**Hand-over after the visit: walking tyrannosaurus kit**

The customer is a consumer brand for educational toys. It sells through museum shops, schools and its own web shop, and has everything made under contract. It wants a wooden tyrannosaurus kit that a child of eight or more builds at home and that then walks on two legs under battery power. The buyer's words: "They should see why it walks."

What they need:

- 20,000 kits a year.
- The finished animal stands on a bookshelf: at most 340 mm long, 110 mm wide and 180 mm high, in any position of its walk.
- At most 225 g with its cell, so that a fall from a table does little harm.
- It runs on one AA cell (IEC LR6, up to 14.5 mm across and 50.5 mm long, 1.5 V) for three hours. The child changes the cell without tools.
- It walks at 30 mm/s or more on a smooth table, on two feet, with no wheels and no third support.
- Arms, head and tail move as it walks. The drive must be open to view.
- The child builds it with a cross-head screwdriver only. No glue, no soldering, no fine adjustment.
- Children will grab it while it walks. Holding it still for a few seconds with the motor on must break nothing.
- Dry rooms, 10 to 35 °C.
- Toy safety to EN 71-1 and EN 62115.

Price: the middle of the shelf. Cost matters, but a kit that feels flimsy would hurt the brand more than a slightly dearer one.

The maker is a contract toy and housewares firm. It has moulding machines, presses, CNC routers, a small machine shop, printing, packing and hand assembly. Around it are the usual toolmakers, platers, heat treaters, die casters, spring makers, and dealers in motors and fasteners.

The designer's answer:

**Staying up on one foot**

A two-legged walker falls over sideways first, so I start there. The legs need room between them for a motor, a gearbox and a cell, which puts each leg's middle 35.5 mm from the centre plane. I estimate the centre of mass at about 90 mm above the floor. On a foot no wider than the leg, the body would have to lean some 20 degrees at every step. A sliding counterweight could do that, but it costs mass and a second mechanism.

I make the feet wide instead. Each has two prongs that reach 46 mm inward, 10 mm past the centre plane, so the standing foot is always under the body. The seats are wedged by 4 degrees, which leans the body over the standing foot and makes it rock. The weight then acts about 29 mm in from the leg. The swinging foot passes over the other one's prongs.

Fore and aft, head, motor and cell bring the centre of mass roughly 21 mm ahead of the crankshaft. The foot therefore reaches 48 mm ahead of the hip and only 34 mm behind it. At the end of a step the hip is 16.5 mm behind the crankshaft, which leaves only about 9 mm ahead of the weight, since the front prong slants back a little there. That is the tightest place in the balance.

**Turning a crank into a stride**

Each foot must lift, go forward, come down and push back. A leg on a crank with a pin in a chassis slot would do it, but the slot rubs and wears in wood. I use a crank-rocker on each side. The leg hangs on a 16.5 mm crank, and a long link fixed to the leg runs forward to a 32.5 mm lever on the shoulder. The arm rides on that lever, so it swings without a further drive.

The crank can turn fully: 16.5 + 87.2 = 103.7 mm is less than 74.6 + 32.5 = 107.1 mm. The lever swings 78 degrees. At the worst point, link and lever stand only 21 degrees apart, so the joints there must run freely. The cranks are half a turn apart, which gives up to 33 mm between the hips' heights.

A pin above each shoulder pushes a tab of a yoke in the head 2.8 mm forward, about 20 mm from the neck's axis. That turns the head 8 degrees each way. A slotted link under the neck takes this to a pin on the rear body and swings it about 20 degrees the other way. Two pins in the chassis stop it at 25. The tail hangs on the rear body and swings by itself, 14 degrees each way.

**What one cell can push**

The body weighs 1.9 N. Lifting it on the crank takes 1.9 × 0.0165 = 0.03 N m. A 130-size motor is rated at 0.6 mN m at 7,000 rpm, and I count on about 7,200 rpm in walking. Through 280:1, at an estimated 60% efficiency, it gives 0.1 N m at 25 rpm, three times the need; in walking the crank turns at 25.7 rpm. A worm drive would be shorter, but its friction would take more from the cell. I choose an 8-tooth pinion into a 35-tooth crown wheel, then three stages of 9:36, running back and forth between two shafts so that the box stays small.

Stalled, I estimate 0.28 N m at the crank. This sizes the strong end:

- On the last wheel's 9 mm pitch radius it is 31 N. With 6.7 mm of face, module 0.5 and a form factor of 0.3, the teeth see 31 / (6.7 × 0.5 × 0.3) = 31 MPa, which moulded nylon and acetal bear for seconds: acetal yields near 65 MPa, moist nylon near 45.
- At the hip, square to the crank, it is 0.28 / 0.0165 = 17 N. On the crankshaft's flatted end, 23 mm further in, that makes 17 × 23 / 0.93 = 420 MPa in bending, before the torque's shear. The shaft is therefore 23MnB4, hardened to 32 HRC, which yields at about 900 MPa.

Every gear pair runs nylon on acetal, since unlike plastics wear each other less. The case is transparent nylon, since natural acetal would show the gears only dimly.

**Wood for the animal, clear plastic for the mechanism**

Chassis, head, rear body, tail and legs are 9 mm poplar, about as light as spruce, and the arms are 6 mm. At 20,000 kits, routing nested boards needs no tooling beyond jigs for the holes in the edges. It asks for inside corners that a cutter can reach, and a small cutter does the few tight ones. Head, body, tail and legs have 1 mm rounded edges for small hands.

Feet, links, levers, cranks, yoke, motor cover and battery box are clear polycarbonate. It is tough and hides nothing, and the volume pays for moulds. Most are open plates with ribs, parted at one face. Polycarbonate cracks under lasting tension, so I don't press the cranks on the shaft. A nylon hub takes the knurl, and the crank slips over the hub with 0.06 mm of play, is driven by a flat and is held by a screw.

A screw straight into wood would clamp a joint or work loose. All eight screwed pivots therefore turn on a flanged steel sleeve, 9.5 mm long for about 9 mm of wood or plastic. The child tightens the screw fully and the joint keeps 0.4 to 0.8 mm of end play. At 160,000 a year, the sleeves are cold headed.

**Cell, switch and leads**

The cell lies lengthwise under the chassis, where its 23 g sits low. The contacts are stamped spring steel, held in recesses between holder and chassis. A small lever with a cam presses a leaf on to the plus contact. Two leads come soldered to the motor, pass through a slot in the chassis and end in push-on plugs. The cover latches by hand.

**Building it**

The factory delivers the gearbox closed, with motor, leads and crank hubs, and presses in the four steel pins. The child screws gearbox and motor cover to the chassis, fits the cranks, then head, rear body and tail, then the battery box, switch and plugs. Each leg is built with its foot, link, lever and arm. The link's fork hooks on to the lever and is turned, after which the gait never reaches the angle at which it comes off. Two screws hold each side, and the same two free it again.

**Check against the brief**

- Size: met, about 280 mm long and 155 mm high. The width is about 90 mm over legs and feet with the lean, and about 106 mm against 110 at the worst, when the rear body has run on to its stop and the tail swings fully toward the standing side. The 0.1 mm of play round the waist's and tail's sleeves adds about 2 mm, which still fits. This sets the tail's length: at 25 + 14 = 39 degrees, a tail 25 mm longer would reach 25 × sin 39° = 16 mm further and make about 122 mm, and about 114 mm even where only the levers swing the rear body. Its 1.6 g more, some 155 mm behind the centre of mass, would ease the tight balance ahead by only 1.6 × 155 / 192 = 1.3 mm.
- Mass: met by estimate, 192 g against 225 g.
- Speed: to be tested. With the hips level the soles stand 37 mm apart, which would make 74 mm a turn and 32 mm/s. The feet should change over later than that, and I expect 94 mm and 40 mm/s.
- Two feet, no third support: not shown. The 9 mm ahead of the weight rests on a rough centre of mass, which must be worked out for the whole step.
- Three hours: by estimate not met at 30 mm/s. At 0.4 A it takes 1.2 Ah, which a good alkaline cell holds, but by then it gives only about 1.1 V, and at best 40 × 1.1 / 1.5 = 29 mm/s, which misses the 30. This stays open: the gearing must be faster than 280:1, unless the buyer lets the pace sag.
- Cell size and tool-free change: met. The room is 14.6 mm across and 51.8 mm long, against 14.5 and 50.5, and the minus spring takes up the spare length.
- Moving arms and head: met. The tail is only carried along, so its swing is to be tested.
- Drive in view: met. Cranks, links and levers are open to view, and the gears show through the clear case. The wear of its transparent nylon on the shafts and against the nylon gears has to be tested, and it may cost more than acetal.
- Screwdriver only: met. The child's 20 screws are all cross-headed, and the rest hooks, snaps or pushes on by hand.
- Held while running: to be tested. The gears hold by the sum above. Near the dead points of crank and levers the forces can rise past 17 N at the hip, so the shaft, the levers' pins and the motor's heat need a trial.
- Dry rooms, 10 to 35 °C: not shown. The swelling of the nylon hubs has to be worked out against the cranks' 0.06 mm of play.
- EN 71-1 and EN 62115: to be tested, above all the gaps between legs and cranks.
- Price: not costed. The many moulds are the main expense.

The fingers of each arm are joined into one blunt hand about 6.5 mm across, at the price of some likeness. Separate wooden fingers would be only 2.4 mm wide and the likeliest thing to break in a fall, and a broken one leaves a splintered stub. The hip screws cut straight into the cranks' polycarbonate bosses and leave them under lasting tension. Cranks with these screws fully tightened must stand for some weeks and be looked over for cracks before the crank's mould is passed.

design.py (build123d, millimetres) builds the pieces and their assembly, and ends with product, the parts list, where each made piece names the folder of its shop programs. Its other words: bodies: what moves as one, the first standing still; joins: how the copies of a body hold; joints: a tree, each at 0 in the pose drawn; stops: copies that meet at the end of a range; loops: pins that close a linkage; couples: gears, screws, belts and cables; followers: pushed along until they touch; cables: drawn only; order: each copy with the way it comes from, and how far; show: about six seconds of the product at work; pushed: stays until it is moved on; bends: pressed aside as the other moves; yearly: how many are made in a year; spec: the ratings, loads, sizes and flows of such a product; drives: what moves each axis; balances: it walks, flies, swims or balances. Part 1 of 2:

FILE: design.py
"""Walking wooden tyrannosaurus kit: one cell, one motor, a 280:1 gearbox and a crank-rocker on each side."""

from collections import namedtuple
from functools import cache
from math import acos, atan2, cos, degrees, hypot, radians, sin, tan

from build123d import *


# Body frame: origin in the middle of the crankshaft, x to the tail, y to the right side, z up.
# Outlines are corners (x, y, radius), anticlockwise. A place marked "out" is a distance from the centre plane.

# ---- Wood
BOARD = 9
EDGE_R = 1
ARM_THICK = 6
ARM_EDGE = 0.3
DECK_Z = -11  # top of the chassis
BELLY_Z = DECK_Z - BOARD
CHASSIS_HALF = 23
CHASSIS_OUTLINE = [(-78, -CHASSIS_HALF, 0.5), (22, -CHASSIS_HALF, 6), (46, -8, 3), (46, 8, 3), (22, CHASSIS_HALF, 6), (-78, CHASSIS_HALF, 0.5)]  # tapered rear end
LEAD_SLOT = (-55, 15, 10, 6)  # middle, length and width; the leads' plugs pass through it

# ---- Screws, pins, and the flanged sleeve on which every screwed pivot turns
PIVOT_SCREW_D, HIP_SCREW_LEN, PIVOT_SCREW_LEN = 2.9, 16, 19
FIX_SCREW_D, FIX_SCREW_LEN = 2.6, 8
CASE_SCREW_D, CASE_SCREW_LEN, CASE_PILOT = 1.7, 12, 1.45
PIVOT_PILOT, FIX_PILOT = 2.0, 1.8  # in wood
FIX_CLEAR = 2.9
PILOT_DEPTH, PILOT_SINK = 11.5, 3
SLEEVE_D, SLEEVE_BORE, SLEEVE_CHAMFER, PIVOT_PLAY = 4, 3, 0.15, 0.5
SLEEVE_LEN = BOARD + PIVOT_PLAY
PIVOT_HOLE = 4.2
FLANGE_D, FLANGE_T = 6.4, 0.7  # it keeps the sleeve from sinking into the wood, and is the pivot's thrust face
PIN_D, PIN_LEN, PIN_HOLE, PIN_PROUD = 2, 12, 1.9, 4.5  # ISO 2338, pressed to the floor of its hole
PIN_DEPTH = PIN_LEN - PIN_PROUD + 0.3 * PIN_HOLE
PEG_HOLE, PEG_D, PEG_LEN = 3.5, 3.4, 3

# ---- Leg linkage
CRANK_R = 16.5
CRANK_ANGLE = 106  # left crank, from +x
SHOULDER = (-73, DECK_Z - BOARD / 2)
LEVER_LEN = 32.5
LINK_EYE = (-83.5, -25)  # from the hip, along and square to the sole
LEG_OUT = 31 + BOARD / 2
CRANK_SPEED = 154  # degrees a second

# ---- Leg, from the hip
SOLE_Y = -83
LEG_OUTLINE = [(-20, SOLE_Y, 1.5), (15.5, SOLE_Y, 1.2), (22.8, -55, 6), (15.7, -29, 10), (33, 0, 15), (27, 17, 17), (9, 22.3, 30), (-5.5, 19.5, 11), (-16, -2, 80),
               (-22.5, -27, 8), (5.2, -55, 12), (1, -75, 8), (-19, -78, 2.5)]
KNEE_PEG, KNEE_SCREW = (-14, -28), (-7.5, -35.5)
ANKLE_X = 0  # the foot's pilot runs out at the instep; its screw ends 3 short of there

# ---- Head, from the neck pivot on its underside
NECK_X = -71.5
SPINE_Z = DECK_Z + FLANGE_T
NAPE_Y = 28.5  # underside of the neck
YOKE_SLOT_Y, YOKE_SLOT_W, YOKE_SLOT_END = 8.6, 2.6, 3.5
CATCH_HOLE = (4.8, YOKE_SLOT_Y + YOKE_SLOT_W - 0.3, 3)  # for the yoke's barb
HEAD_BACK = 14.3
HEAD_OUTLINE = [(-4.7, 0, 2), (HEAD_BACK, 0, 1.2), (HEAD_BACK, YOKE_SLOT_Y, 1.1), (YOKE_SLOT_END, YOKE_SLOT_Y, 1.28), (YOKE_SLOT_END, YOKE_SLOT_Y + YOKE_SLOT_W, 1.28),
                (HEAD_BACK, YOKE_SLOT_Y + YOKE_SLOT_W, 1.1), (HEAD_BACK, NAPE_Y, 9), (71, NAPE_Y, 1.2), (71, 42, 1.5), (36, 45, 30), (8, 40.6, 40), (-6, 40.6, 3), (-17.7, 51, 17),
                (-37.5, 48.4, 5), (-41.3, 45, 5), (-70, 37, 8), (-70.6, 25.7, 1.5), (-62, 24.4, 15), (-48.5, 28, 15), (-32.6, 26.8, 2.6), (-41.3, 15.7, 2), (-63, 11.7, 1.5),
                (-59, 4.6, 2.5), (-28.5, 6, 12), (-18.6, 13.8, 1.5)]
EYE, EYE_D = (-33.6, 39), 3
NECK_PEG_X, NECK_SCREW_X = 53.5, 64  # peg

# ---- Rear body, from the waist pivot on its underside; tail, from its pivot on the step
WAIST_X = 40
ARCH_Y = NAPE_Y + 0.7
TAIL_PIVOT, TAIL_LEAN = (35.7, 15), 5
NOSE_PIN = 33  # ahead of the waist; it runs in the neck link's slot
WAIST_SWING, WAIST_STOP_ARM = 25, 13  # two pins in the chassis meet the rear body's flanks; the levers swing it 20.5
STEP_FRONT, STEP_BACK, TAIL_GAP = -6.9, 6.3, 1.2
TAIL_STOP_Y, TAIL_STOP_D, TAIL_STOP_DEPTH = 15, 5, 5  # a wide hole in the tail's front, round a pin of the rear body
TAIL_OUTLINE = [(STEP_FRONT + TAIL_GAP, 0, 1.2), (8.1, 0, 1.3), (8.1, -5.2, 1.2), (30, 4, 100), (47, 13.5, 100), (65.2, 28, 2.2), (44, 25.4, 250), (26, 23.8, 250), (STEP_FRONT + TAIL_GAP, 22.8, 1.5)]

# ---- Arm, from the shoulder; lever, from the shoulder with its stud straight below
ARM_OUTLINE = [(4.4, 5, 3.5), (-4.4, 5, 3.8), (-4.4, -6.3, 2), (-10.3, -7.2, 2.5), (-14.1, -12.5, 2),
               (-8.3, -15.5, 2), (-6.5, -12.6, 1.5), (4.4, -11.5, 8)]
ARM_TURN = -14  # on the lever
LEVER_OUT, LEVER_T = CHASSIS_HALF + FLANGE_T + PIVOT_PLAY / 2, 2
LEVER_OUTLINE = [(-1.8, 15.5, 3.5), (-8.6, 1, 12), (-7.4, -7, 12), (-8.8, -21, 25), (-3.2, -38, 3.5), (6.3, -35, 3.5), (-0.8, -23, 15), (-0.2, -14.5, 5), (9, -8.5, 8), (9.3, 3, 8), (6, 7.5, 6), (4.8, 15.5, 3.5)]
LEVER_RIB, LEVER_RIB_HIGH = [(-4.6, -13), (-4.7, -21.5), (-1.6, -29.8)], 0.8
NEST_WALL, NEST_HIGH, NEST_PLAY = 1.2, 3, 0.25
ARM_SEAT_D, ARM_SEAT = 7.4, 1
PUSH_PIN, PUSH_PIN_D, PUSH_PIN_LEN = (1, 11.3), 3.5, 5.6
STUD_D, STUD_FLATS, STUD_COLLAR_D = 5, 3.7, 7
EAR_SPAN, EAR_W, EAR_T, EAR_PLAY, NOTCH_W, NOTCH_DRAFT = 8.4, 2.6, 1.3, 0.25, 3.8, 3

# ---- Long link, from the hip
LINK_OUT, LINK_T, LINK_W = 27.6, 2, 8
LINK_BOW = (-36, -41)
LINK_RIB_W, LINK_RIB_HIGH = 1.4, 3.2
LINK_PAD_HIGH = LEG_OUT - BOARD / 2 - LINK_OUT
FORK_D, FORK_BORE, FORK_MOUTH, FORK_ANGLE = 9.6, 5.2, 4.1, 160
HEAD_SINK_D, HEAD_SINK = 5.4, 2.3

# ---- Crank disc, and the nylon hub on the crankshaft to which it is keyed and screwed
DISC_D, DISC_OUT, DISC_T, DISC_RIM_W, DISC_RIM_HIGH = 42, 24.2, 1.5, 1.5, 2.1
HUB_D, HUB_FLAT, HUB_FROM, HUB_TO, HUB_PILOT, HUB_WEB = 7.2, 2.8, 10.4, 25.7, 2.1, 1.1
SOCKET_D, SOCKET_FROM, SOCKET_FLOOR, SOCKET_PLAY, SOCKET_SINK_D = 10.4, 13, 2, 0.06, 7.2
CRANK_BOSS_D, CRANK_PILOT = 7, 2.4
CRANK_RIB_W, CRANK_RIB_HIGH = 1.3, 5.4  # two ribs from socket to boss carry the leg's bending
CRANK_BOSS_OUT = LEG_OUT - SLEEVE_LEN / 2 - FLANGE_T

# ---- Foot, from the sole under the hip; y is inward
FOOT_PATH = [(-41.5, 42), (-44, 9), (-31, 0), (21, 0), (28, 9), (30, 42)]
FOOT_W, FOOT_T, FOOT_RIB_W, FOOT_RIB_HIGH, FOOT_BEND_R = 7.6, 2.8, 2, 1.7, 6
SEAT_FROM, SEAT_TO, SEAT_HALF, SEAT_HIGH, SEAT_WALL, SEAT_RIB, SEAT_FLOOR, FENCE_HIGH = -21.6, 17.3, 6.1, 5.3, 1.4, 1.1, 1.6, 1.3
SOLE_WEDGE = 4  # the prongs dip, so that the body leans over the foot it stands on

# ---- Neck yoke and neck link, from the neck pivot
YOKE_HALF, YOKE_T, YOKE_BACK = 21.5, 2.4, 9.5
BRIDGE_FROM, BRIDGE_TO = 4.4, HEAD_BACK + 0.7
TONGUE_ROOT, TONGUE_HALF, TONGUE_T, TONGUE_SLIT, BARB_X, BARB_HIGH = 12.6, 2, 1.05, 1, 5.85, 0.7
TAB_FACE, TAB_T, TAB_FROM, TAB_DROP = -5.5, 2, 13.5, 8.4
NECK_LINK_FROM, NECK_LINK_T = 49.5, 2.5
LINK_SLOT_FROM, LINK_SLOT_TO, LINK_SLOT_W, NECK_LINK_TO = 75.8, 85.4, 2.3, 88  # the closed slot that swings the rear body

# ---- Gear train: 8:35 through a crown wheel, then three times 9:36, back and forth between a layshaft and the crankshaft; greased
MODULE, PRESSURE_ANGLE, BACKLASH = 0.5, 20, 0.05
MOTOR_TEETH, CROWN_TEETH, PINION_TEETH, WHEEL_TEETH = 8, 35, 9, 36
MOTOR_SHIFT, SHIFT = 0.4, 0.5
LAYSHAFT_X = 0.05 - MODULE * (PINION_TEETH + WHEEL_TEETH) / 2  # the load parts the shafts by their play
SPUR_RATIO, CROWN_RATIO = WHEEL_TEETH / PINION_TEETH, CROWN_TEETH / MOTOR_TEETH
# Faces of the gears, measured from the centre plane toward the left side. The crown's thrust seats it on the right wall; the end play is on the left
CROWN_PINION_END, CROWN_BACK, CROWN_ROOT, CROWN_TIP, CROWN_HUB = -6.07, -3.9, -2.75, -1.72, 0.6
CROWN_TEETH_FROM, CROWN_TEETH_TO = (8.5, 0.22, 0.74), (9.4, 0.15, 1.15)  # radius, tooth width at the tip and at the root
IDLER_FACES, SECOND_FACES, FINAL_FACES, OUTPUT_FACES = (-8.1, -5.7, -4.3), (-8.15, -6.1), (0.9, 7.8), (1.1, 7.8)
GEAR_PLAY = 0.1  # every journal is steel in a moulded bore
KNURL_GRIP = 0.015  # the rolled knurls stand 0.1 proud and bite so far; they are drawn smooth
OUTPUT_HUB_D, OUTPUT_HUB_END, OUTPUT_RIM_D, OUTPUT_WEB = 6.4, 8, 13.4, 1.8
MOTOR_PINION_X, MOTOR_PINION_LEN, MOTOR_PINION_BORE = -23.5, 5, 1.95  # pressed on the 130-size motor's 2 mm shaft
SHAFT_D, SHAFT_END_D, SHAFT_STEP, SHAFT_HALF, SHAFT_FLAT = 2.5, 2.3, 12.5, 18, 0.8
COLLAR_D, COLLAR_FROM = 2.9, IDLER_FACES[2] + GEAR_PLAY
LAYSHAFT_D, LAYSHAFT_LEFT, LAYSHAFT_RIGHT, LAYSHAFT_COLLAR_D = 2, 10.2, 12.5, 2.4
SECOND_HUB_D, SECOND_HUB_OUT, HUB_ROOM = 4.4, 10.2, 0.3  # the hub turns clear in a recess of the right wall

# ---- Motor (130 size), gear case and strap
MOTOR_X, MOTOR_D, MOTOR_FLATS, MOTOR_LEN, MOTOR_CAP_LEN = -26.5, 20, 15, 25, 5
MOTOR_BOSS_D, MOTOR_BOSS_LEN, MOTOR_TAIL_D, MOTOR_TAIL_LEN, MOTOR_SHAFT_D, MOTOR_SHAFT_LEN = 6, 1.6, 10, 2, 2, 9.5
ARMATURE_D, ARMATURE_LEN, COMMUTATOR_D = 12.6, 10, 3.6
TERMINAL, TERMINAL_LEN = (6.3, 6), 2.5
CASE_HALF, CASE_BACK, CASE_WALL, CASE_CORNER = 9.4, 13.5, 1.2, 3
NOSE_X, NOSE_HALF, MOTOR_PLAY = -39, 8.7, 0.1
CASE_SCREWS = [(-23.6, 6.2), (-23.6, -6.2), (10.4, 7.9), (10.4, -7.9)]
CASE_BOSS_D, CASE_SINK_D, CASE_SCREW_OUT, SPIGOT_D, SPIGOT_LEN = 5.2, 3.5, 7.6, 3.2, 1.2
RING_D, RING_HIGH = 9.5, 0.6
LUG_X, LUG_T, LUG_HALF = 17, 1.8, 4.5
HOOK_X, HOOK_LEN, HOOK_W, HOOK_HIGH = -30.5, 3.5, 5, 0.9
STRAP_W, STRAP_T, STRAP_END_X, STRAP_RING_D = 8.4, 1.2, -28.3, 15.5

# ---- Motor cover, from the deck under the crankshaft
COVER_FROM, COVER_STEP, COVER_TO = -50.4, -27.4, -20.5
COVER_HALF, COVER_R, COVER_WALL, COLLAR_HALF, COLLAR_FOOT = 12.2, 6.5, 1.5, 11.3, 5
COVER_FOOT_FROM, COVER_FOOT_TO, COVER_FOOT_OUT, COVER_FOOT_T = -38.5, -25.5, 19.5, 1.8
COVER_SCREW = (-31, 15.8)

# ---- Battery box, from the chassis's underside below the crankshaft. It takes an AA cell, IEC LR6: 14.5 x 50.5 at most
CELL_D, CELL_LEN, CELL_X, CELL_DROP, CELL_ROOM = 14.3, 50.3, -9, 11.9, 14.6
HOLDER_FROM, HOLDER_TO, HOLDER_HALF, HOLDER_T, HOLDER_WALL, HOLDER_DEEP = -70.5, -4, 9.3, 1.5, 1.8, 19.5
HOLDER_SCREWS_X = (-51, -18)
GUARD_FROM, GUARD_T, GUARD_HALF = 3, 1.2, 4  # a rib on each side of each screw head carries the cell
CELL_STOP_X, REAR_GAP = -7.5, 5.2  # the rear wall stops the cell before the minus spring can set
LATCH_X, LATCH_W, LATCH_DROP, LATCH_OUT, LATCH_RAMP = -24, 5.4, 10.4, 10.3, 3
LID_FROM, LID_TO, LID_HALF, LID_WALL, LID_TOP, LID_R, LID_NOSE_R, LID_RIM = -70.7, 3, 11.4, 1.4, 6.5, 7.5, 5, 16.5
LID_NOTCHES = [(-59, -52.8), (-49.8, -48.4), (-36, -32), (-16, -5)]
STRIP_T, STRIP_R, STRIP_CORNER, STRIP_PLAY = 0.25, 1, 0.4, 0.1  # contacts
LEAF_W, PLUS_W, MINUS_W, MINUS_TIP_W, FOOT_END, FOOT_HOLE = 7, 10.4, 9, 4.5, 4.2, 5.1
TAB_W, TAB_LEN = 2.8, 6.3  # for 2.8 mm (0.110 inch) push-on receptacles
MINUS_TAB, LEAF_TAB = (-2.2, -6.9), (-44, 13.3)
PLUG_W, PLUG_T, PLUG_LEN, PLUG_REACH, PLUG_DROP, PLUG_GRIP = 4.6, 2.8, 7.3, 5.5, 1.9, 0.04
SWITCH_X, SWITCH_THROW, SWITCH_HUB_D, SWITCH_BORE, SWITCH_LEN = -65.3, 65, 6.2, 4.15, 9.1
BLADE_LEN, BLADE_W, BLADE_T, BLADE_DROP = 11.2, 3.6, 2, 1.8
CAM_OFF, CAM_ON, CAM_PEAK, CAM_DROP, CAM_HIGH = 4.3, 5.1, 5.35, 10.9, 1.1
CAM_STEM_R, CAM_STEM_FROM, HEAD_ROOM_D = 3.9, 7, 5.9
STOP_W, STOP_LEN, FRONT_WALL = 1.6, 4.6, 1.5
LEAD_D, LEAD_BEND, LEAD_X = 1, 3.5, -53
CLIPS_X, CLIP_Y, CLIP_W, CLIP_GAP, CLIP_MOUTH = (-34, -12), 16.2, 3, 1.1, 0.75  # they hold the black lead against the chassis

# ---- Mouldings in general
DRAFT, LEAST_DRAFT, SHUT_OFF_DRAFT, LEAD_IN, BLEND, LATCH_PLAY = 1, 0.6, 3, 0.3, 0.5, 0.25
ON_BASE = (Align.CENTER, Align.CENTER, Align.MIN)
ON_TOP = (Align.CENTER, Align.CENTER, Align.MAX)


def turned(point, angle):
    a = radians(angle)
    return point[0] * cos(a) - point[1] * sin(a), point[0] * sin(a) + point[1] * cos(a)


def shifted(point, by):
    return point[0] + by[0], point[1] + by[1]


def on_step(along, up):
    """A point of the rear body, measured from the tail's pivot along the step and along the pivot."""
    return shifted(turned((along, up), -TAIL_LEAN), TAIL_PIVOT)


REAR_OUTLINE = [(-16, 0, 1.5), (6, 0, 15), (*on_step(STEP_BACK + 0.3, -5.5), 1.5), (*on_step(STEP_BACK, 0), 1.2), (*on_step(STEP_FRONT, 0), 1.3), (*on_step(STEP_FRONT, 22), 1.2),
                (11, 37.5, 100), (-38, 41, 1.5), (-38, ARCH_Y, 1.2), (-16, ARCH_Y, 8)]


def profile(corners):
    """A polygon with each corner rounded to its own radius."""
    with BuildSketch(mode=Mode.PRIVATE) as sketch:
        Polygon(*[c[:2] for c in corners], align=None)
        for radius in sorted({c[2] for c in corners} - {0}):
            fillet([v for v in sketch.vertices() if any(r == radius and hypot(v.X - x, v.Y - y) < 1e-6 for x, y, r in corners)], radius)
    return sketch.sketch


def band(path, width, radius):
    """A strip with round ends along a path with rounded bends."""
    with BuildSketch(mode=Mode.PRIVATE) as sketch:
        with BuildLine():
            FilletPolyline(*path, radius=radius)
            offset(amount=width / 2)
        make_face()
    return sketch.sketch


def block(x0, x1, y0, y1, z0, z1, draft=DRAFT, radius=0):
    """A drafted block that has its full size at z0 and narrows toward z1."""
    with BuildPart(mode=Mode.PRIVATE) as part:
        with BuildSketch(Plane.XY.offset(z0)), Locations(((x0 + x1) / 2, (y0 + y1) / 2)):
            RectangleRounded(x1 - x0, y1 - y0, radius) if radius else Rectangle(x1 - x0, y1 - y0)
        extrude(amount=z1 - z0, taper=draft)
    return part.part


def post(x, y, d, z0, z1, draft=DRAFT):
    """A drafted round post that is d across at z0 and narrows toward z1."""
    high = abs(z1 - z0)
    return Solid.make_cone(d / 2, d / 2 - high * tan(radians(draft)), high, Plane((x, y, z0), z_dir=(0, 0, z1 - z0))) if draft else Solid.make_cylinder(d / 2, high, Plane((x, y, min(z0, z1))))


def peg(x, y, d, z0, z1, draft=DRAFT):
    """A post with a chamfered tip."""
    with BuildPart(mode=Mode.PRIVATE) as part:
        add(post(x, y, d, z0, z1, draft))
        chamfer(part.edges().filter_by(GeomType.CIRCLE).sort_by(Axis.Z)[-1 if z1 > z0 else 0], LEAD_IN)
    return part.part


def lead_in(x, y, d, z, into):
    """The chamfer at the mouth of a bore that goes up (1) or down (-1) from z."""
    return post(x, y, d + 2 * LEAD_IN, z, z + into * (LEAD_IN + 0.5), 45)


def drilled(at, along, d, depth, sink=0):
    """A drilled hole with its 118 degree point, countersunk to the diameter sink."""
    mouth = [(sink / 2, -1), (sink / 2, 0), (d / 2, (sink - d) / 2)] if sink else [(d / 2, -1)]
    with BuildPart(mode=Mode.PRIVATE) as hole:
        with BuildSketch(Plane.XZ):
            Polygon((0, -1), *mouth, (d / 2, depth - 0.3 * d), (0, depth), align=None)
        revolve(axis=Axis.Z)
    return Plane(at, z_dir=along).location * hole.part


# Holes through the face, made on the router, as (x, y, diameter); holes into the edge, drilled in a jig, as (place, direction, diameter, depth, countersink)
PIVOT_SEAT, PIN_SEAT = (PIVOT_PILOT, PILOT_DEPTH, PILOT_SINK), (PIN_HOLE, PIN_DEPTH, PIN_HOLE + 2 * LEAD_IN)
HEAD_HOLES = [(*EYE, EYE_D), CATCH_HOLE]
HEAD_EDGE_HOLES = [((0, 0, 0), (0, 1, 0), *PIVOT_SEAT), ((NECK_PEG_X, NAPE_Y, 0), (0, 1, 0), PEG_HOLE, PEG_LEN + 2, 0), ((NECK_SCREW_X, NAPE_Y, 0), (0, 1, 0), FIX_PILOT, 8, 0)]
REAR_EDGE_HOLES = [((0, 0, 0), (0, 1, 0), *PIVOT_SEAT), ((*TAIL_PIVOT, 0), (*turned((0, -1), -TAIL_LEAN), 0), PIVOT_HOLE, 12, 0), ((-NOSE_PIN, ARCH_Y, 0), (0, 1, 0), *PIN_SEAT),
                   ((*on_step(STEP_FRONT, FLANGE_T + TAIL_STOP_Y), 0), (*turned((-1, 0), -TAIL_LEAN), 0), *PIN_SEAT)]
TAIL_EDGE_HOLES = [((0, 0, 0), (0, 1, 0), *PIVOT_SEAT), ((STEP_FRONT + TAIL_GAP, TAIL_STOP_Y, 0), (1, 0, 0), TAIL_STOP_D, TAIL_STOP_DEPTH, 0)]
LEG_HOLES = [(0, 0, PIVOT_HOLE), (*KNEE_PEG, PEG_HOLE), (*KNEE_SCREW, FIX_PILOT)]
LEG_EDGE_HOLES = [((ANKLE_X, SOLE_Y, 0), (0, 1, 0), FIX_PILOT, 13, 0)]
ARM_HOLES = [(0, 0, PIVOT_HOLE)]
CHASSIS_HOLES = [(NECK_X, 0, PIVOT_HOLE), (WAIST_X, 0, PIVOT_HOLE), (SWITCH_X, 0, PIVOT_PILOT), *[(x, 0, FIX_PILOT) for x in (*HOLDER_SCREWS_X, LUG_X)],
                 *[(COVER_SCREW[0], side * COVER_SCREW[1], FIX_PILOT) for side in (-1, 1)]]
CHASSIS_EDGE_HOLES = [((SHOULDER[0], side * CHASSIS_HALF, 0), (0, -side, 0), *PIVOT_SEAT) for side in (-1, 1)]
WAIST_STOPS = [shifted(turned((-WAIST_STOP_ARM, side * (BOARD + PIN_D) / 2), -side * WAIST_SWING), (WAIST_X, 0)) for side in (-1, 1)]


def board(outline, holes=(), edge_holes=(), thick=BOARD, edge=EDGE_R):
    """A routed board with rounded edges, centred on z = 0."""
    with BuildPart() as piece:
        extrude(profile(outline), amount=thick / 2, both=True)
        if edge:
            fillet([e for face in piece.faces().filter_by(Plane.XY) for e in face.edges()], edge)
        for x, y, d in holes:
            with Locations((x, y)):
                Cylinder(d / 2, thick, mode=Mode.SUBTRACT)
        for hole in edge_holes:
            add(drilled(*hole), mode=Mode.SUBTRACT)
    return piece.part


def make_head():
    return board(HEAD_OUTLINE, HEAD_HOLES, HEAD_EDGE_HOLES)


def make_rear_body():
    return board(REAR_OUTLINE, edge_holes=REAR_EDGE_HOLES)


def make_tail():
    return board(TAIL_OUTLINE, edge_holes=TAIL_EDGE_HOLES)


def make_leg():
    return board(LEG_OUTLINE, LEG_HOLES, LEG_EDGE_HOLES)


def make_arm():
    return board(ARM_OUTLINE, ARM_HOLES, thick=ARM_THICK, edge=ARM_EDGE)


def make_chassis():
    with BuildPart() as chassis:
        add(board(CHASSIS_OUTLINE, CHASSIS_HOLES, CHASSIS_EDGE_HOLES, edge=0))
        with BuildSketch(), Locations(LEAD_SLOT[:2]):
            SlotOverall(*LEAD_SLOT[2:])
        extrude(amount=BOARD / 2, both=True, mode=Mode.SUBTRACT)
        for x, y in WAIST_STOPS:
            add(drilled((x, y, BOARD / 2), (0, 0, -1), PIN_HOLE, PIN_DEPTH), mode=Mode.SUBTRACT)
    return chassis.part


def edges_at(part, *heights):
    """The edges that lie level at these heights."""
    return [e for e in part.edges() if any(all(abs((e @ t).Z - z) < 1e-6 for t in (0, 0.5)) for z in heights)]


def other_hand(part, plane):
    with BuildPart() as piece:
        add(part)
        mirror(about=plane, mode=Mode.REPLACE)
    return piece.part


@cache
def make_left_foot():
    seat_top = Plane((0, 0, SEAT_HIGH)).rotated((SOLE_WEDGE, 0, 0))
    seat_middle, seat_len = (SEAT_FROM + SEAT_TO) / 2, SEAT_TO - SEAT_FROM
    pockets = [(SEAT_FROM + SEAT_WALL, ANKLE_X - 3 - SEAT_RIB), (ANKLE_X - 3, ANKLE_X + 3), (ANKLE_X + 3 + SEAT_RIB, SEAT_TO - SEAT_WALL)]
    with BuildPart() as rooms:
        for x0, x1 in pockets:
            add(block(x0, x1, SEAT_WALL - SEAT_HALF, SEAT_HALF - SEAT_WALL, 0, SEAT_HIGH, radius=0.8))
        split(bisect_by=seat_top.offset(-SEAT_FLOOR), keep=Keep.BOTTOM)
    with BuildPart() as foot:
        extrude(band(FOOT_PATH, FOOT_W, FOOT_BEND_R), amount=FOOT_T)
        extrude(band(FOOT_PATH, FOOT_RIB_W, FOOT_BEND_R).moved(Pos(0, 0, FOOT_T)), amount=FOOT_RIB_HIGH)
        fillet(edges_at(foot, FOOT_T, FOOT_T + FOOT_RIB_HIGH), BLEND)
        add(block(SEAT_FROM, SEAT_TO, -SEAT_HALF, SEAT_HALF, 0, SEAT_HIGH + 3, radius=2))
        split(bisect_by=seat_top.offset(FENCE_HIGH), keep=Keep.BOTTOM)
        # The wooden sole sits between a fence at toe, heel and outer side
        with Locations(seat_top.location * Pos(seat_middle, -BOARD / 2 - NEST_PLAY)):
            Box(seat_len - 2 * SEAT_WALL, 2 * SEAT_HALF, 3, align=(Align.CENTER, Align.MIN, Align.MIN), mode=Mode.SUBTRACT)
        add(rooms.part, mode=Mode.SUBTRACT)
        add(post(ANKLE_X, 0.1, FIX_CLEAR + 0.2, 0, SEAT_HIGH + 1, 0), mode=Mode.SUBTRACT)
    return foot.part


def make_right_foot():
    return other_hand(make_left_foot(), Plane.XZ)


@cache
def make_left_link():
    bow = Edge.make_three_point_arc(LINK_EYE, LINK_BOW, KNEE_SCREW)
    with BuildPart() as link:
        with BuildSketch():
            SlotArc(bow, LINK_W)
            with BuildSketch(mode=Mode.PRIVATE) as pad:
                with Locations(KNEE_PEG, KNEE_SCREW, bow @ 0.86):
                    Circle(LINK_W / 2 - 0.2)
                make_hull()
            add(pad.sketch)
            with Locations(LINK_EYE):
                Circle(FORK_D / 2)
                Circle(FORK_BORE / 2, mode=Mode.SUBTRACT)
            # The fork's flared mouth slides over the stud's flats at an angle that the gait never reaches
            with Locations(Location(LINK_EYE, FORK_ANGLE)):
                Polygon((0, -FORK_MOUTH / 2), (2, -FORK_MOUTH / 2), (3.2, -2.9), (3.2, -5), (6, -5), (6, 5), (3.2, 5), (3.2, 2.9), (2, FORK_MOUTH / 2), (0, FORK_MOUTH / 2), align=None, mode=Mode.SUBTRACT)
        extrude(amount=LINK_T)
        with BuildSketch(Plane.XY.offset(LINK_T)):
            for side in (-1, 1):
                rib = Edge.make_three_point_arc(*[bow @ t + (bow % t).cross(Vector(0, 0, side)) * (LINK_W / 2 - LINK_RIB_W / 2 - 0.1) for t in (0.09, 0.5, 0.92)])
                SlotArc(rib, LINK_RIB_W)
        extrude(amount=LINK_RIB_HIGH - LINK_T)
        fillet(edges_at(link, LINK_RIB_HIGH), BLEND)
        add(post(*KNEE_SCREW, LINK_W - 0.2, LINK_T, LINK_PAD_HIGH, 0))
        add(post(*KNEE_PEG, 6, LINK_T, LINK_PAD_HIGH, 0))
        add(peg(*KNEE_PEG, PEG_D, LINK_PAD_HIGH, LINK_PAD_HIGH + PEG_LEN))
        add(post(*KNEE_PEG, 3, 0, HEAD_SINK), mode=Mode.SUBTRACT)
        add(post(*KNEE_SCREW, HEAD_SINK_D, 0, HEAD_SINK), mode=Mode.SUBTRACT)
        add(post(*KNEE_SCREW, FIX_CLEAR, 0, LINK_PAD_HIGH, 0), mode=Mode.SUBTRACT)
    return link.part


def make_right_link():
    return other_hand(make_left_link(), Plane.XY)


STUD_FROM = LINK_OUT - LEVER_OUT - EAR_PLAY
STUD_TO = STUD_FROM + LINK_T + 2 * EAR_PLAY


@cache
def make_left_lever():
    plate, arm = profile(LEVER_OUTLINE), profile(ARM_OUTLINE).rotate(Axis.Z, ARM_TURN)
    with BuildPart() as lever:
        extrude(plate, amount=LEVER_T)
        # A rib round the upper arm keys the arm to the lever
        with BuildSketch(Plane.XY.offset(LEVER_T)):
            with Locations(Rot(0, 0, ARM_TURN)):
                add(offset(profile([*ARM_OUTLINE[:2], (*ARM_OUTLINE[2][:2], 0), (-4.4, -12.4, 0), ARM_OUTLINE[-1]]), NEST_PLAY + NEST_WALL, mode=Mode.PRIVATE))
                Polygon((-9, -4), (-9, -16), (-1, -16), (-1, -4), align=None, mode=Mode.SUBTRACT)
            add(offset(arm, NEST_PLAY, mode=Mode.PRIVATE), mode=Mode.SUBTRACT)
        extrude(amount=NEST_HIGH)
        with BuildSketch(Plane.XY.offset(LEVER_T)):
            SlotArc(Edge.make_three_point_arc(*LEVER_RIB), LINK_RIB_W)
            add(offset(arm, NEST_PLAY, mode=Mode.PRIVATE), mode=Mode.SUBTRACT)
        extrude(amount=LEVER_RIB_HIGH)
        # Stud for the long link: a collar, and two ears above notches through which the mould reaches them
        add(post(0, -LEVER_LEN, STUD_COLLAR_D, LEVER_T, STUD_FROM, 0))
        add(post(0, -LEVER_LEN, STUD_D, STUD_FROM, STUD_TO + EAR_T, 0))
        for side in (-1, 1):
            x0, x1 = sorted((side * (STUD_FLATS / 2 - 0.25), side * EAR_SPAN))
            add(block(x0, x1, -LEVER_LEN - NOTCH_W / 2, -LEVER_LEN + NOTCH_W / 2, 0, STUD_TO, draft=NOTCH_DRAFT), mode=Mode.SUBTRACT)
        with BuildSketch(Plane.XY.offset(STUD_TO)), Locations((0, -LEVER_LEN)):
            SlotOverall(EAR_SPAN, EAR_W)
        extrude(amount=EAR_T)
        add(peg(*PUSH_PIN, PUSH_PIN_D, 0, -PUSH_PIN_LEN))
        add(post(0, 0, ARM_SEAT_D, LEVER_T, LEVER_T + ARM_SEAT, 0))
        add(post(0, 0, PIVOT_HOLE, 0, LEVER_T + ARM_SEAT, 0), mode=Mode.SUBTRACT)
        add(lead_in(0, 0, PIVOT_HOLE, LEVER_T + ARM_SEAT, -1), mode=Mode.SUBTRACT)
    return lever.part


def make_right_lever():
    return other_hand(make_left_lever(), Plane.XY)


def hub_key(play, z0, z1):
    """The hub's drafted outside with its flat, play larger across; z runs from the centre plane."""
    lean = (z0 - HUB_FROM) * tan(radians(LEAST_DRAFT))
    with BuildPart(mode=Mode.PRIVATE) as key:
        add(post(0, 0, HUB_D + play - 2 * lean, z0, z1, LEAST_DRAFT))
        add(block(-HUB_D, HUB_D, -HUB_D, HUB_FLAT + play / 2 - lean, z0, z1, LEAST_DRAFT), mode=Mode.INTERSECT)
    return key.part


def make_crank_hub():
    """z runs from the centre plane. The shaft's flat sets the phase, its knurl drives, and its end stops on the bore's floor."""
    with BuildPart() as hub:
        add(peg(0, 0, HUB_D, HUB_FROM, HUB_TO, LEAST_DRAFT))
        add(post(0, 0, HUB_D + 1, SHAFT_STEP, HUB_TO, 0) - hub_key(0.001, SHAFT_STEP, HUB_TO), mode=Mode.SUBTRACT)
        add(post(0, 0, SHAFT_D - KNURL_GRIP, HUB_FROM, SHAFT_STEP + LEAD_IN, 0), mode=Mode.SUBTRACT)
        with BuildSketch(Plane.XY.offset(SHAFT_STEP)):
            Circle((SHAFT_END_D - KNURL_GRIP) / 2)
            with Locations((0, SHAFT_FLAT)):
                Rectangle(SHAFT_D, SHAFT_D, align=(Align.CENTER, Align.MIN), mode=Mode.SUBTRACT)
        extrude(amount=SHAFT_HALF - SHAFT_STEP, mode=Mode.SUBTRACT)
        add(lead_in(0, 0, SHAFT_D, HUB_FROM, 1), mode=Mode.SUBTRACT)
        add(post(0, 0, HUB_PILOT, HUB_TO, SHAFT_HALF + HUB_WEB, LEAST_DRAFT), mode=Mode.SUBTRACT)
        add(lead_in(0, 0, HUB_PILOT, HUB_TO, -1), mode=Mode.SUBTRACT)
    return hub.part


def crank_arm(inset=0):
    """The outline round the crank's socket and its boss, inset by so much."""
    socket, boss = SOCKET_D / 2 - inset, CRANK_BOSS_D / 2 - inset
    tangent = degrees(acos((socket - boss) / CRANK_R))
    with BuildSketch(mode=Mode.PRIVATE) as arm:
        Circle(socket)
        with Locations((CRANK_R, 0)):
            Circle(boss)
        Polygon(*[shifted(turned((r, 0), side * tangent), (x, 0)) for x, r, side in ((0, socket, -1), (CRANK_R, boss, -1), (CRANK_R, boss, 1), (0, socket, 1))], align=None)
    return arm.sketch


def make_crank():
    mouth, seat = SOCKET_FROM - DISC_OUT, HUB_TO + SOCKET_FLOOR - DISC_OUT
    with BuildSketch() as window:
        add(crank_arm(CRANK_RIB_W))
        Circle(SOCKET_D / 2, mode=Mode.SUBTRACT)
        with Locations((CRANK_R, 0)):
            Circle(CRANK_BOSS_D / 2, mode=Mode.SUBTRACT)
        fillet(window.vertices(), 2 * BLEND)
    with BuildPart() as crank:
        Cylinder(DISC_D / 2, DISC_RIM_HIGH, align=ON_BASE)
        add(post(0, 0, DISC_D - 2 * DISC_RIM_W, DISC_T, DISC_RIM_HIGH, 0), mode=Mode.SUBTRACT)
        add(post(0, 0, SOCKET_D, 0, mouth))
        fillet(edges_at(crank, DISC_RIM_HIGH), BLEND / 2)
        fillet(min(edges_at(crank, 0), key=lambda e: e.radius), BLEND)
        extrude(crank_arm().moved(Pos(0, 0, DISC_T)), amount=CRANK_RIB_HIGH - DISC_T, taper=DRAFT)
        extrude(Plane.XY.offset(CRANK_RIB_HIGH).reverse() * window.sketch, amount=CRANK_RIB_HIGH - DISC_T, taper=DRAFT, mode=Mode.SUBTRACT)
        fillet(edges_at(crank, DISC_T), BLEND / 2)
        add(post(CRANK_R, 0, CRANK_BOSS_D - LEAD_IN, CRANK_RIB_HIGH, CRANK_BOSS_OUT - DISC_OUT))
        add(post(CRANK_R, 0, CRANK_PILOT, CRANK_BOSS_OUT - DISC_OUT, 0, LEAST_DRAFT), mode=Mode.SUBTRACT)
        # The socket slips over the hub without stress; the flat drives, and a screw draws the floor on to the hub's end
        add(hub_key(SOCKET_PLAY, SOCKET_FROM, HUB_TO).moved(Pos(0, 0, -DISC_OUT)), mode=Mode.SUBTRACT)
        add(post(0, 0, HUB_D + 2 * LEAD_IN, mouth, mouth + 1.5, 45), mode=Mode.SUBTRACT)
        add(post(0, 0, SOCKET_SINK_D, CRANK_RIB_HIGH, seat), mode=Mode.SUBTRACT)
        add(post(0, 0, FIX_CLEAR, 0, seat, 0), mode=Mode.SUBTRACT)
    return crank.part


def make_yoke():
    front, cheek, slit = TAB_FACE - TAB_T, BOARD / 2 + 0.15, TONGUE_HALF + TONGUE_SLIT
    half = [(BRIDGE_TO, cheek + 2, 2), (YOKE_BACK, YOKE_HALF, 2), (front, YOKE_HALF, 0), (front, cheek, 1), (BRIDGE_FROM, cheek, 0.3),
            (BRIDGE_FROM, slit, 0), (TONGUE_ROOT, slit, 0.4)]
    with BuildPart() as yoke:
        extrude(profile(half + [(x, -y, r) for x, y, r in reversed(half)]), amount=YOKE_T)
        # The bridge slides into the head's slot, where a barb on this tongue catches
        under, top = YOKE_T - TONGUE_T, YOKE_T + BARB_HIGH
        with BuildSketch(Plane.XZ):
            Polygon((BRIDGE_FROM, under), (TONGUE_ROOT, under), (TONGUE_ROOT, YOKE_T), (BARB_X, YOKE_T), (BARB_X, top), (BARB_X - 0.25, top), (BRIDGE_FROM, YOKE_T), align=None)
        extrude(amount=TONGUE_HALF, both=True)
        for y0, y1 in ((TAB_FROM, YOKE_HALF), (-YOKE_HALF, -TAB_FROM)):
            add(block(front, TAB_FACE, y0, y1, 0, -TAB_DROP, draft=LEAST_DRAFT))
    return yoke.part


def make_neck_link():
    half = [(NECK_LINK_FROM, -BOARD / 2, 2.5), (NECK_LINK_TO, -BOARD / 2, 4)]
    with BuildPart() as link:
        with BuildSketch():
            add(profile(half + [(x, -y, r) for x, y, r in reversed(half)]))
            with Locations(((LINK_SLOT_FROM + LINK_SLOT_TO) / 2, 0)):
                SlotOverall(LINK_SLOT_TO - LINK_SLOT_FROM, LINK_SLOT_W, mode=Mode.SUBTRACT)
        extrude(amount=-NECK_LINK_T)
        chamfer(link.faces().sort_by(Axis.Z)[-1].inner_wires()[0].edges(), LEAD_IN)
        add(peg(NECK_PEG_X, 0, PEG_D, 0, PEG_LEN))
        add(post(NECK_SCREW_X, 0, FIX_CLEAR, 0, -NECK_LINK_T, 0), mode=Mode.SUBTRACT)
    return link.part


@cache
def teeth(count, shift):
    """Involute teeth, the first along +x; a pinion's tips are shortened so that they keep a land."""
    pitch_r, pressure = MODULE * count / 2, radians(PRESSURE_ANGLE)
    base_r, root_r, tip_r = pitch_r * cos(pressure), pitch_r + MODULE * (shift - 1.2), pitch_r + MODULE * (shift + (0.8 if shift > 0 else 1))
    thick = MODULE * (radians(90) + 2 * shift * tan(pressure)) - BACKLASH

    def half_angle(r):
        roll = acos(min(base_r / r, 1))
        return degrees(thick / 2 / pitch_r + tan(pressure) - pressure - tan(roll) + roll)

    start_r = max(base_r, root_r + 0.05)
    flank = [(r, half_angle(r)) for r in (start_r, (start_r + tip_r) / 2, tip_r)]
    foot = half_angle(start_r) + degrees(0.03 / root_r)
    at = lambda r, angle: Vector(turned((r, 0), angle))
    rise, fall = [at(r, -a) for r, a in flank], [at(r, a) for r, a in reversed(flank)]
    tooth = [Edge.make_line(at(root_r, -foot), rise[0]), Edge.make_three_point_arc(*rise), Edge.make_line(rise[-1], fall[0]), Edge.make_three_point_arc(*fall),
             Edge.make_line(fall[-1], at(root_r, foot)), Edge.make_line(at(root_r, foot), at(root_r, 360 / count - foot))]
    with BuildSketch(mode=Mode.PRIVATE) as wheel:
        add(Face(Wire([edge.rotate(Axis.Z, k * 360 / count) for k in range(count) for edge in tooth])))
    return wheel.sketch


def spur(count, shift, z0, z1):
    return extrude(teeth(count, shift).moved(Pos(0, 0, z0)), amount=z1 - z0, mode=Mode.PRIVATE)


def knurl_seat(d, mouth, end):
    """A bore for a knurled shaft, with a lead-in that leaves the shaft's collar a face to stop on."""
    return post(0, 0, d - KNURL_GRIP, mouth, end, 0) + lead_in(0, 0, d - LEAD_IN, mouth, 1 if end > mouth else -1)


def make_idler_gear():
    with BuildPart() as gear:
        add(spur(PINION_TEETH, SHIFT, *IDLER_FACES[:2]))
        add(spur(WHEEL_TEETH, -SHIFT, *IDLER_FACES[1:]))
        add(post(0, 0, SHAFT_D + GEAR_PLAY, *IDLER_FACES[::2], 0), mode=Mode.SUBTRACT)
        add(lead_in(0, 0, SHAFT_D + GEAR_PLAY - LEAD_IN, IDLER_FACES[2], -1), mode=Mode.SUBTRACT)
    return gear.part


def make_second_gear():
    with BuildPart() as gear:
        add(spur(WHEEL_TEETH, -SHIFT, *SECOND_FACES))
        add(peg(0, 0, SECOND_HUB_D, SECOND_FACES[0], -SECOND_HUB_OUT, 0))
        add(knurl_seat(LAYSHAFT_D, SECOND_FACES[1], -SECOND_HUB_OUT), mode=Mode.SUBTRACT)
    return gear.part


def make_final_pinion():
    with BuildPart() as pinion:
        add(spur(PINION_TEETH, SHIFT, *FINAL_FACES))
        add(knurl_seat(LAYSHAFT_D, *FINAL_FACES), mode=Mode.SUBTRACT)
    return pinion.part


def make_output_gear():
    with BuildPart() as gear:
        add(spur(WHEEL_TEETH, -SHIFT, *OUTPUT_FACES))
        add(post(0, 0, OUTPUT_RIM_D, OUTPUT_FACES[1], OUTPUT_FACES[0] + OUTPUT_WEB), mode=Mode.SUBTRACT)
        add(post(0, 0, OUTPUT_HUB_D, OUTPUT_FACES[0], OUTPUT_HUB_END))
        add(knurl_seat(SHAFT_D, OUTPUT_FACES[0], OUTPUT_HUB_END), mode=Mode.SUBTRACT)
    return gear.part


def make_crown_gear():
    with BuildPart() as tooth:
        for radius, tip, root in (CROWN_TEETH_FROM, CROWN_TEETH_TO):
            with BuildSketch(Plane.YZ.offset(radius)):
                Polygon((-root / 2, CROWN_ROOT), (root / 2, CROWN_ROOT), (tip / 2, CROWN_TIP), (-tip / 2, CROWN_TIP), align=None)
        loft(ruled=True)
    with BuildPart() as gear:
        add(post(0, 0, 2 * CROWN_TEETH_TO[0] + 0.1, CROWN_BACK, CROWN_ROOT, 0))
        with PolarLocations(0, CROWN_TEETH):
            add(tooth.part)
        add(spur(PINION_TEETH, SHIFT, CROWN_PINION_END, CROWN_BACK))
        add(post(0, 0, LAYSHAFT_COLLAR_D + 2.2, CROWN_ROOT, CROWN_HUB))
        chamfer(edges_at(gear, CROWN_HUB), 0.7)  # clears the gate mark on the final pinion
        add(post(0, 0, LAYSHAFT_COLLAR_D + GEAR_PLAY, CROWN_PINION_END, CROWN_HUB, 0), mode=Mode.SUBTRACT)
    return gear.part


def make_motor_pinion():
    with BuildPart() as pinion:
        extrude(teeth(MOTOR_TEETH, MOTOR_SHIFT), amount=MOTOR_PINION_LEN)
        add(post(0, 0, MOTOR_PINION_BORE, 0, MOTOR_PINION_LEN, 0), mode=Mode.SUBTRACT)
        add(lead_in(0, 0, MOTOR_PINION_BORE - 0.2, 0, 1), mode=Mode.SUBTRACT)
    return pinion.part


# Shafts as lengths of (diameter, from, to), with a cone where two don't meet, and where each is knurled
SHAFT_FLATS = [(-SHAFT_HALF, -SHAFT_STEP), (SHAFT_STEP, SHAFT_HALF)]
SHAFT_STEPS = [(SHAFT_END_D, *SHAFT_FLATS[0]), (SHAFT_D, LEAD_IN - SHAFT_STEP, COLLAR_FROM), (COLLAR_D, COLLAR_FROM, OUTPUT_FACES[0]), (SHAFT_D, OUTPUT_FACES[0], SHAFT_STEP - LEAD_IN),
               (SHAFT_END_D, *SHAFT_FLATS[1])]
SHAFT_KNURLS = [SHAFT_FLATS[0], OUTPUT_FACES, SHAFT_FLATS[1]]
LAYSHAFT_STEPS = [(LAYSHAFT_D, -LAYSHAFT_RIGHT, SECOND_FACES[1]), (LAYSHAFT_COLLAR_D, SECOND_FACES[1], FINAL_FACES[0]), (LAYSHAFT_D, FINAL_FACES[0], LAYSHAFT_LEFT)]
LAYSHAFT_KNURLS = [(-SECOND_HUB_OUT, SECOND_FACES[1]), FINAL_FACES]


def shaft_outline(steps):
    """Half the section of a stepped shaft with chamfered ends, as (radius, z)."""
    first, *between, last = [(d / 2, z) for d, *ends in steps for z in ends]
    return [(0, first[1]), (first[0] - LEAD_IN, first[1]), (first[0], first[1] + LEAD_IN), *between, (last[0], last[1] - LEAD_IN), (last[0] - LEAD_IN, last[1]), (0, last[1])]


def make_crankshaft():
    with BuildPart() as shaft:
        with BuildSketch(Plane.XZ):
            Polygon(*shaft_outline(SHAFT_STEPS), align=None)
        revolve(axis=Axis.Z)
        for z0, z1 in SHAFT_FLATS:
            with Locations((0, SHAFT_FLAT, z0)):
                Box(SHAFT_D, SHAFT_D, z1 - z0, align=(Align.CENTER, Align.MIN, Align.MIN), mode=Mode.SUBTRACT)
    return shaft.part


def make_layshaft():
    with BuildPart() as shaft:
        with BuildSketch(Plane.XZ):
            Polygon(*shaft_outline(LAYSHAFT_STEPS), align=None)
        revolve(axis=Axis.Z)
    return shaft.part


def motor_section(d, flats):
    with BuildSketch(mode=Mode.PRIVATE) as section:
        Circle(d / 2)
        Rectangle(d, flats, mode=Mode.INTERSECT)
    return section.sketch


def along_motor(d, flats, x0, x1):
    """A length of the motor's section along x, with its flats facing z."""
    return extrude(Plane.YZ.offset(x0) * motor_section(d, flats), amount=x1 - x0, mode=Mode.PRIVATE)


def case_half(layshaft_end):
    """What both halves of the gear case share, with a nub for this end of the layshaft; z runs outward from the parting."""
    top, floor = -DECK_Z, CASE_HALF - CASE_WALL
    with BuildPart() as nose:
        add(along_motor(2 * top, 2 * NOSE_HALF, NOSE_X, MOTOR_X + 0.5))
        add(block(NOSE_X, 0, -top - 1, top + 1, 0, CASE_HALF, draft=3), mode=Mode.INTERSECT)
    with BuildPart() as motor_room:
        add(along_motor(MOTOR_D + 2 * MOTOR_PLAY, MOTOR_FLATS + 2 * MOTOR_PLAY, NOSE_X, MOTOR_X + 1))
        add(block(NOSE_X - 1, MOTOR_X + 0.14, -top, top, 0, CASE_HALF), mode=Mode.INTERSECT)
    with BuildPart() as half:
        for inset, high, mode in ((0, CASE_HALF, Mode.ADD), (CASE_WALL, floor, Mode.SUBTRACT)):
            front, back, side = MOTOR_X + inset, CASE_BACK - inset, top - inset
            extrude(profile([(front, -side, 0.5), (back, -side, CASE_CORNER - inset), (back, side, CASE_CORNER - inset), (front, side, 0.5)]), amount=high, taper=DRAFT, mode=mode)
            if mode == Mode.ADD:
                fillet(half.faces().sort_by(Axis.Z)[-1].edges(), 0.3)
                add(nose.part)
        add(motor_room.part, mode=Mode.SUBTRACT)
        with Locations((MOTOR_X, 0, 0)):
            Cylinder(MOTOR_BOSS_D / 2 + 0.05, 4, rotation=(0, 90, 0), mode=Mode.SUBTRACT)
        for x, y in CASE_SCREWS:
            add(post(x, y, CASE_BOSS_D + 0.2, floor, 0, 0.7))
        add(post(0, 0, RING_D, CASE_HALF, CASE_HALF + RING_HIGH, 0))
        add(post(0, 0, SHAFT_D + GEAR_PLAY, 0, CASE_HALF + RING_HIGH, 0), mode=Mode.SUBTRACT)
        add(post(LAYSHAFT_X, 0, LAYSHAFT_D + 2 * CASE_WALL, CASE_HALF, layshaft_end + 0.3 + CASE_WALL))
        add(post(LAYSHAFT_X, 0, LAYSHAFT_D + GEAR_PLAY, 0, layshaft_end + 0.3, 0), mode=Mode.SUBTRACT)
        for x, d in ((0, SHAFT_D), (LAYSHAFT_X, LAYSHAFT_D)):
            add(lead_in(x, 0, d + GEAR_PLAY, floor, 1), mode=Mode.SUBTRACT)
        # Ramped hook for the motor strap
        with BuildSketch(Plane.XZ):
            Polygon((HOOK_X - HOOK_LEN, NOSE_HALF), (HOOK_X, NOSE_HALF), (HOOK_X, NOSE_HALF + HOOK_HIGH), (HOOK_X - 1, NOSE_HALF + HOOK_HIGH), align=None)
        extrude(amount=HOOK_W / 2, both=True)
        # Half of the lug that is screwed to the chassis
        add(block(CASE_BACK - 2, LUG_X + 3.5, -top, LUG_T - top, 0, LUG_HALF, draft=LEAST_DRAFT))
        with Locations((LUG_X, -top, 0)):
            Cylinder(FIX_CLEAR / 2, 6, rotation=(90, 0, 0), mode=Mode.SUBTRACT)
    return half.part


SPIGOTS = [CASE_SCREWS[0], CASE_SCREWS[3]]


def make_left_case():
    with BuildPart() as half:
        add(case_half(LAYSHAFT_LEFT))
        for x, y in CASE_SCREWS:
            add(post(x, y, CASE_SCREW_D + 0.45, 0, CASE_HALF, LEAST_DRAFT), mode=Mode.SUBTRACT)
            add(post(x, y, CASE_SINK_D, CASE_SCREW_OUT, CASE_HALF, 0), mode=Mode.SUBTRACT)
        for x, y in SPIGOTS:
            add(post(x, y, SPIGOT_D + 0.08, 0, SPIGOT_LEN + 0.3, 0), mode=Mode.SUBTRACT)
    return half.part

def make_right_case():
    room_d, room_end = SECOND_HUB_D + 2 * HUB_ROOM, SECOND_HUB_OUT + HUB_ROOM
    with BuildPart() as half:
        add(case_half(LAYSHAFT_RIGHT))
        add(post(LAYSHAFT_X, 0, room_d + 2 * CASE_WALL, CASE_HALF, room_end + CASE_WALL))
        add(post(LAYSHAFT_X, 0, room_d, 0, room_end, 0), mode=Mode.SUBTRACT)
        add(post(LAYSHAFT_X, 0, LAYSHAFT_D + GEAR_PLAY, 0, LAYSHAFT_RIGHT, 0), mode=Mode.SUBTRACT)
        add(lead_in(LAYSHAFT_X, 0, LAYSHAFT_D + GEAR_PLAY, room_end, 1), mode=Mode.SUBTRACT)
        for x, y in SPIGOTS:
            add(peg(x, y, SPIGOT_D, 0, -SPIGOT_LEN, 5))
        for x, y in CASE_SCREWS:
            add(post(x, y, CASE_PILOT, -SPIGOT_LEN, CASE_SCREW_OUT, LEAST_DRAFT), mode=Mode.SUBTRACT)
        mirror(about=Plane.XY, mode=Mode.REPLACE)
    return half.part


STRAP_LEN = STRAP_END_X - (MOTOR_X - MOTOR_LEN)
STRAP_WINDOW = (HOOK_X - HOOK_LEN - 0.5 - (MOTOR_X - MOTOR_LEN), HOOK_X + LATCH_PLAY - (MOTOR_X - MOTOR_LEN))


def strap_edges():
    """What lies between the tapered edges of the strap's legs."""
    return block(-STRAP_W / 2, STRAP_W / 2, -CASE_HALF * 2, CASE_HALF * 2, STRAP_LEN, -STRAP_T, SHUT_OFF_DRAFT)


def make_motor_strap():
    """z runs along the motor from the face of its end cap."""
    inner = NOSE_HALF + 0.15
    with BuildPart() as strap:
        add(block(-STRAP_W / 2, STRAP_W / 2, -inner - STRAP_T, inner + STRAP_T, STRAP_LEN, -STRAP_T, draft=LEAST_DRAFT))
        add(block(-STRAP_W, STRAP_W, -inner, inner, STRAP_LEN, 0, draft=LEAST_DRAFT), mode=Mode.SUBTRACT)
        add(strap_edges(), mode=Mode.INTERSECT)
        add(post(0, 0, STRAP_RING_D, 0, -STRAP_T, 0))
        add(post(0, 0, MOTOR_TAIL_D + 0.3, 0, -STRAP_T, 0), mode=Mode.SUBTRACT)
        with Locations((0, 0, STRAP_WINDOW[0])):
            Box(HOOK_W + 0.3, 4 * inner, STRAP_WINDOW[1] - STRAP_WINDOW[0], align=ON_BASE, mode=Mode.SUBTRACT)
    return strap.part


COVER_HIGH = -2 * DECK_Z + COVER_WALL


def tunnel(x0, x1, half, high, radius):
    """A drafted block with its two top edges along x rounded."""
    with BuildPart(mode=Mode.PRIVATE) as part:
        add(block(x0, x1, -half, half, 0, high))
        fillet(part.faces().sort_by(Axis.Z)[-1].edges().filter_by(Axis.X), radius)
    return part.part


def cover_ends():
    """What lies between the cover's two leaning end faces."""
    return block(COVER_FROM, COVER_TO, -COVER_FOOT_OUT, COVER_FOOT_OUT, 0, COVER_HIGH, SHUT_OFF_DRAFT)


def make_motor_cover():
    with BuildPart() as cover:
        add(tunnel(COVER_FROM, COVER_STEP + 0.7, COVER_HALF, COVER_HIGH, COVER_R))
        add(tunnel(COVER_STEP - 1.1, COVER_TO, COLLAR_HALF, COVER_HIGH, 1.7))
        add(tunnel(COVER_FROM - 1, COVER_STEP - 0.6, COVER_HALF - COVER_WALL, -2 * DECK_Z, COVER_R - COVER_WALL), mode=Mode.SUBTRACT)
        add(tunnel(COVER_STEP - 2, COVER_TO + 1, COLLAR_HALF - COVER_WALL + 0.1, -2 * DECK_Z, COVER_R - COVER_WALL), mode=Mode.SUBTRACT)
        add(tunnel(MOTOR_X - 0.45, COVER_TO + 1, COLLAR_HALF - COVER_WALL + 0.1, -2 * DECK_Z, 0.3), mode=Mode.SUBTRACT)
        add(block(COVER_FOOT_TO, COVER_TO + 1, -COVER_HALF, COVER_HALF, 0, COLLAR_FOOT, draft=SHUT_OFF_DRAFT), mode=Mode.SUBTRACT)
        add(cover_ends(), mode=Mode.INTERSECT)
        for side in (-1, 1):
            y0, y1 = sorted((side * (COVER_HALF - 1), side * COVER_FOOT_OUT))
            add(block(COVER_FOOT_FROM, COVER_FOOT_TO, y0, y1, 0, COVER_FOOT_T, radius=0.8))
            with BuildSketch(Plane.YZ.offset(COVER_FOOT_FROM + 0.8)):
                Polygon(*[(side * y, z) for y, z in ((COVER_HALF - 1, 1), (COVER_FOOT_OUT - 1, 1), (COVER_FOOT_OUT - 1, 2.3), (COVER_HALF - 1, 4.7))][::side], align=None)
            extrude(amount=1.2)
            add(post(COVER_SCREW[0], side * COVER_SCREW[1], FIX_CLEAR, 0, COVER_FOOT_T, 0), mode=Mode.SUBTRACT)
    return cover.part


def course(bends, runs):
    """The middle line of a strip that is bent and runs straight by turns: for each bend its centre and the angle at which it starts, and the ends of the run after it."""
    at, heading, steps = (0, STRIP_T / 2), 0, []
    for bend, run in zip(bends, runs):
        inward = heading + (90 if bend > 0 else -90)
        centre = shifted(at, turned((STRIP_R + STRIP_T / 2, 0), inward))
        start = shifted(centre, turned((-STRIP_R - STRIP_T / 2, 0), inward + bend))
        heading += bend
        at = shifted(start, turned((run, 0), heading))
        steps.append((centre, inward + 180, start, at))
    return steps


# A contact is a flat foot, held in a recess between holder and chassis, with tongues bent down from it. Its hole is the origin, and z runs away from the chassis.
# A tongue starts at its first bend and tapers from width to tip along its first run; preload: degrees that it is bent further than it sits
Tongue = namedtuple("Tongue", "at heading width tip bends runs preload")
BEND_OUT, BEND_MID = STRIP_R + STRIP_T, STRIP_R + STRIP_T / 2
PLUS_X = CELL_X - CELL_LEN

# The minus spring's nose is narrow and proud enough for a terminal of 7 across, sunk 0.5 (IEC 60086); its flare stays behind the longest cell's end when it is free.
# It is pressed 0.8 by a cell of 49.2, and 2.8 by one of 50.5 with the switch on its peak
MINUS_BENDS, MINUS_RUNS, MINUS_PRELOAD, MINUS_WINDOW = (96, 35, -89), (9.1, 0.8, 3.6), 9, 4.4
MINUS_ROOT = CELL_X - HOLDER_SCREWS_X[1] + BEND_OUT - course(MINUS_BENDS, MINUS_RUNS)[2][0][0]
MINUS_CONTACT = [(-FOOT_END, -MINUS_W / 2, STRIP_CORNER), Tongue((MINUS_ROOT, 0), 0, MINUS_W, MINUS_TIP_W, MINUS_BENDS, MINUS_RUNS, MINUS_PRELOAD),
                 (MINUS_WINDOW - 1, MINUS_W / 2, STRIP_CORNER), (MINUS_WINDOW - 1, -MINUS_TAB[1] - TAB_W / 2, STRIP_CORNER),
                 Tongue((MINUS_TAB[0] - HOLDER_SCREWS_X[1] - BEND_MID, -MINUS_TAB[1]), 0, TAB_W, TAB_W, (90,), (TAB_LEN,), 0), (-FOOT_END, -MINUS_TAB[1] + TAB_W / 2, STRIP_CORNER)]

# The plus contact lies on the holder's front wall
PLUS_RUN, PLUS_PRELOAD = 17.5, -1
PLUS_CONTACT = [(-FOOT_END, -PLUS_W / 2, STRIP_CORNER), Tongue((HOLDER_SCREWS_X[0] - PLUS_X - STRIP_R, 0), 0, PLUS_W, PLUS_W, (90,), (PLUS_RUN,), PLUS_PRELOAD), (-FOOT_END, PLUS_W / 2, STRIP_CORNER)]

# The switch leaf lies on the cam; a rail runs from its foot past the plus contact to the tab on the right side
LEAF_BENDS, LEAF_RUNS, LEAF_PRELOAD, LEAF_END, LEAF_HOLE, RAIL_FROM, RAIL_TO = (90, -35), (13.2, 1), 2.5, 2.9, 3.1, 6.5, 9.2
LEAF_TAB_X = LEAF_TAB[0] - SWITCH_X
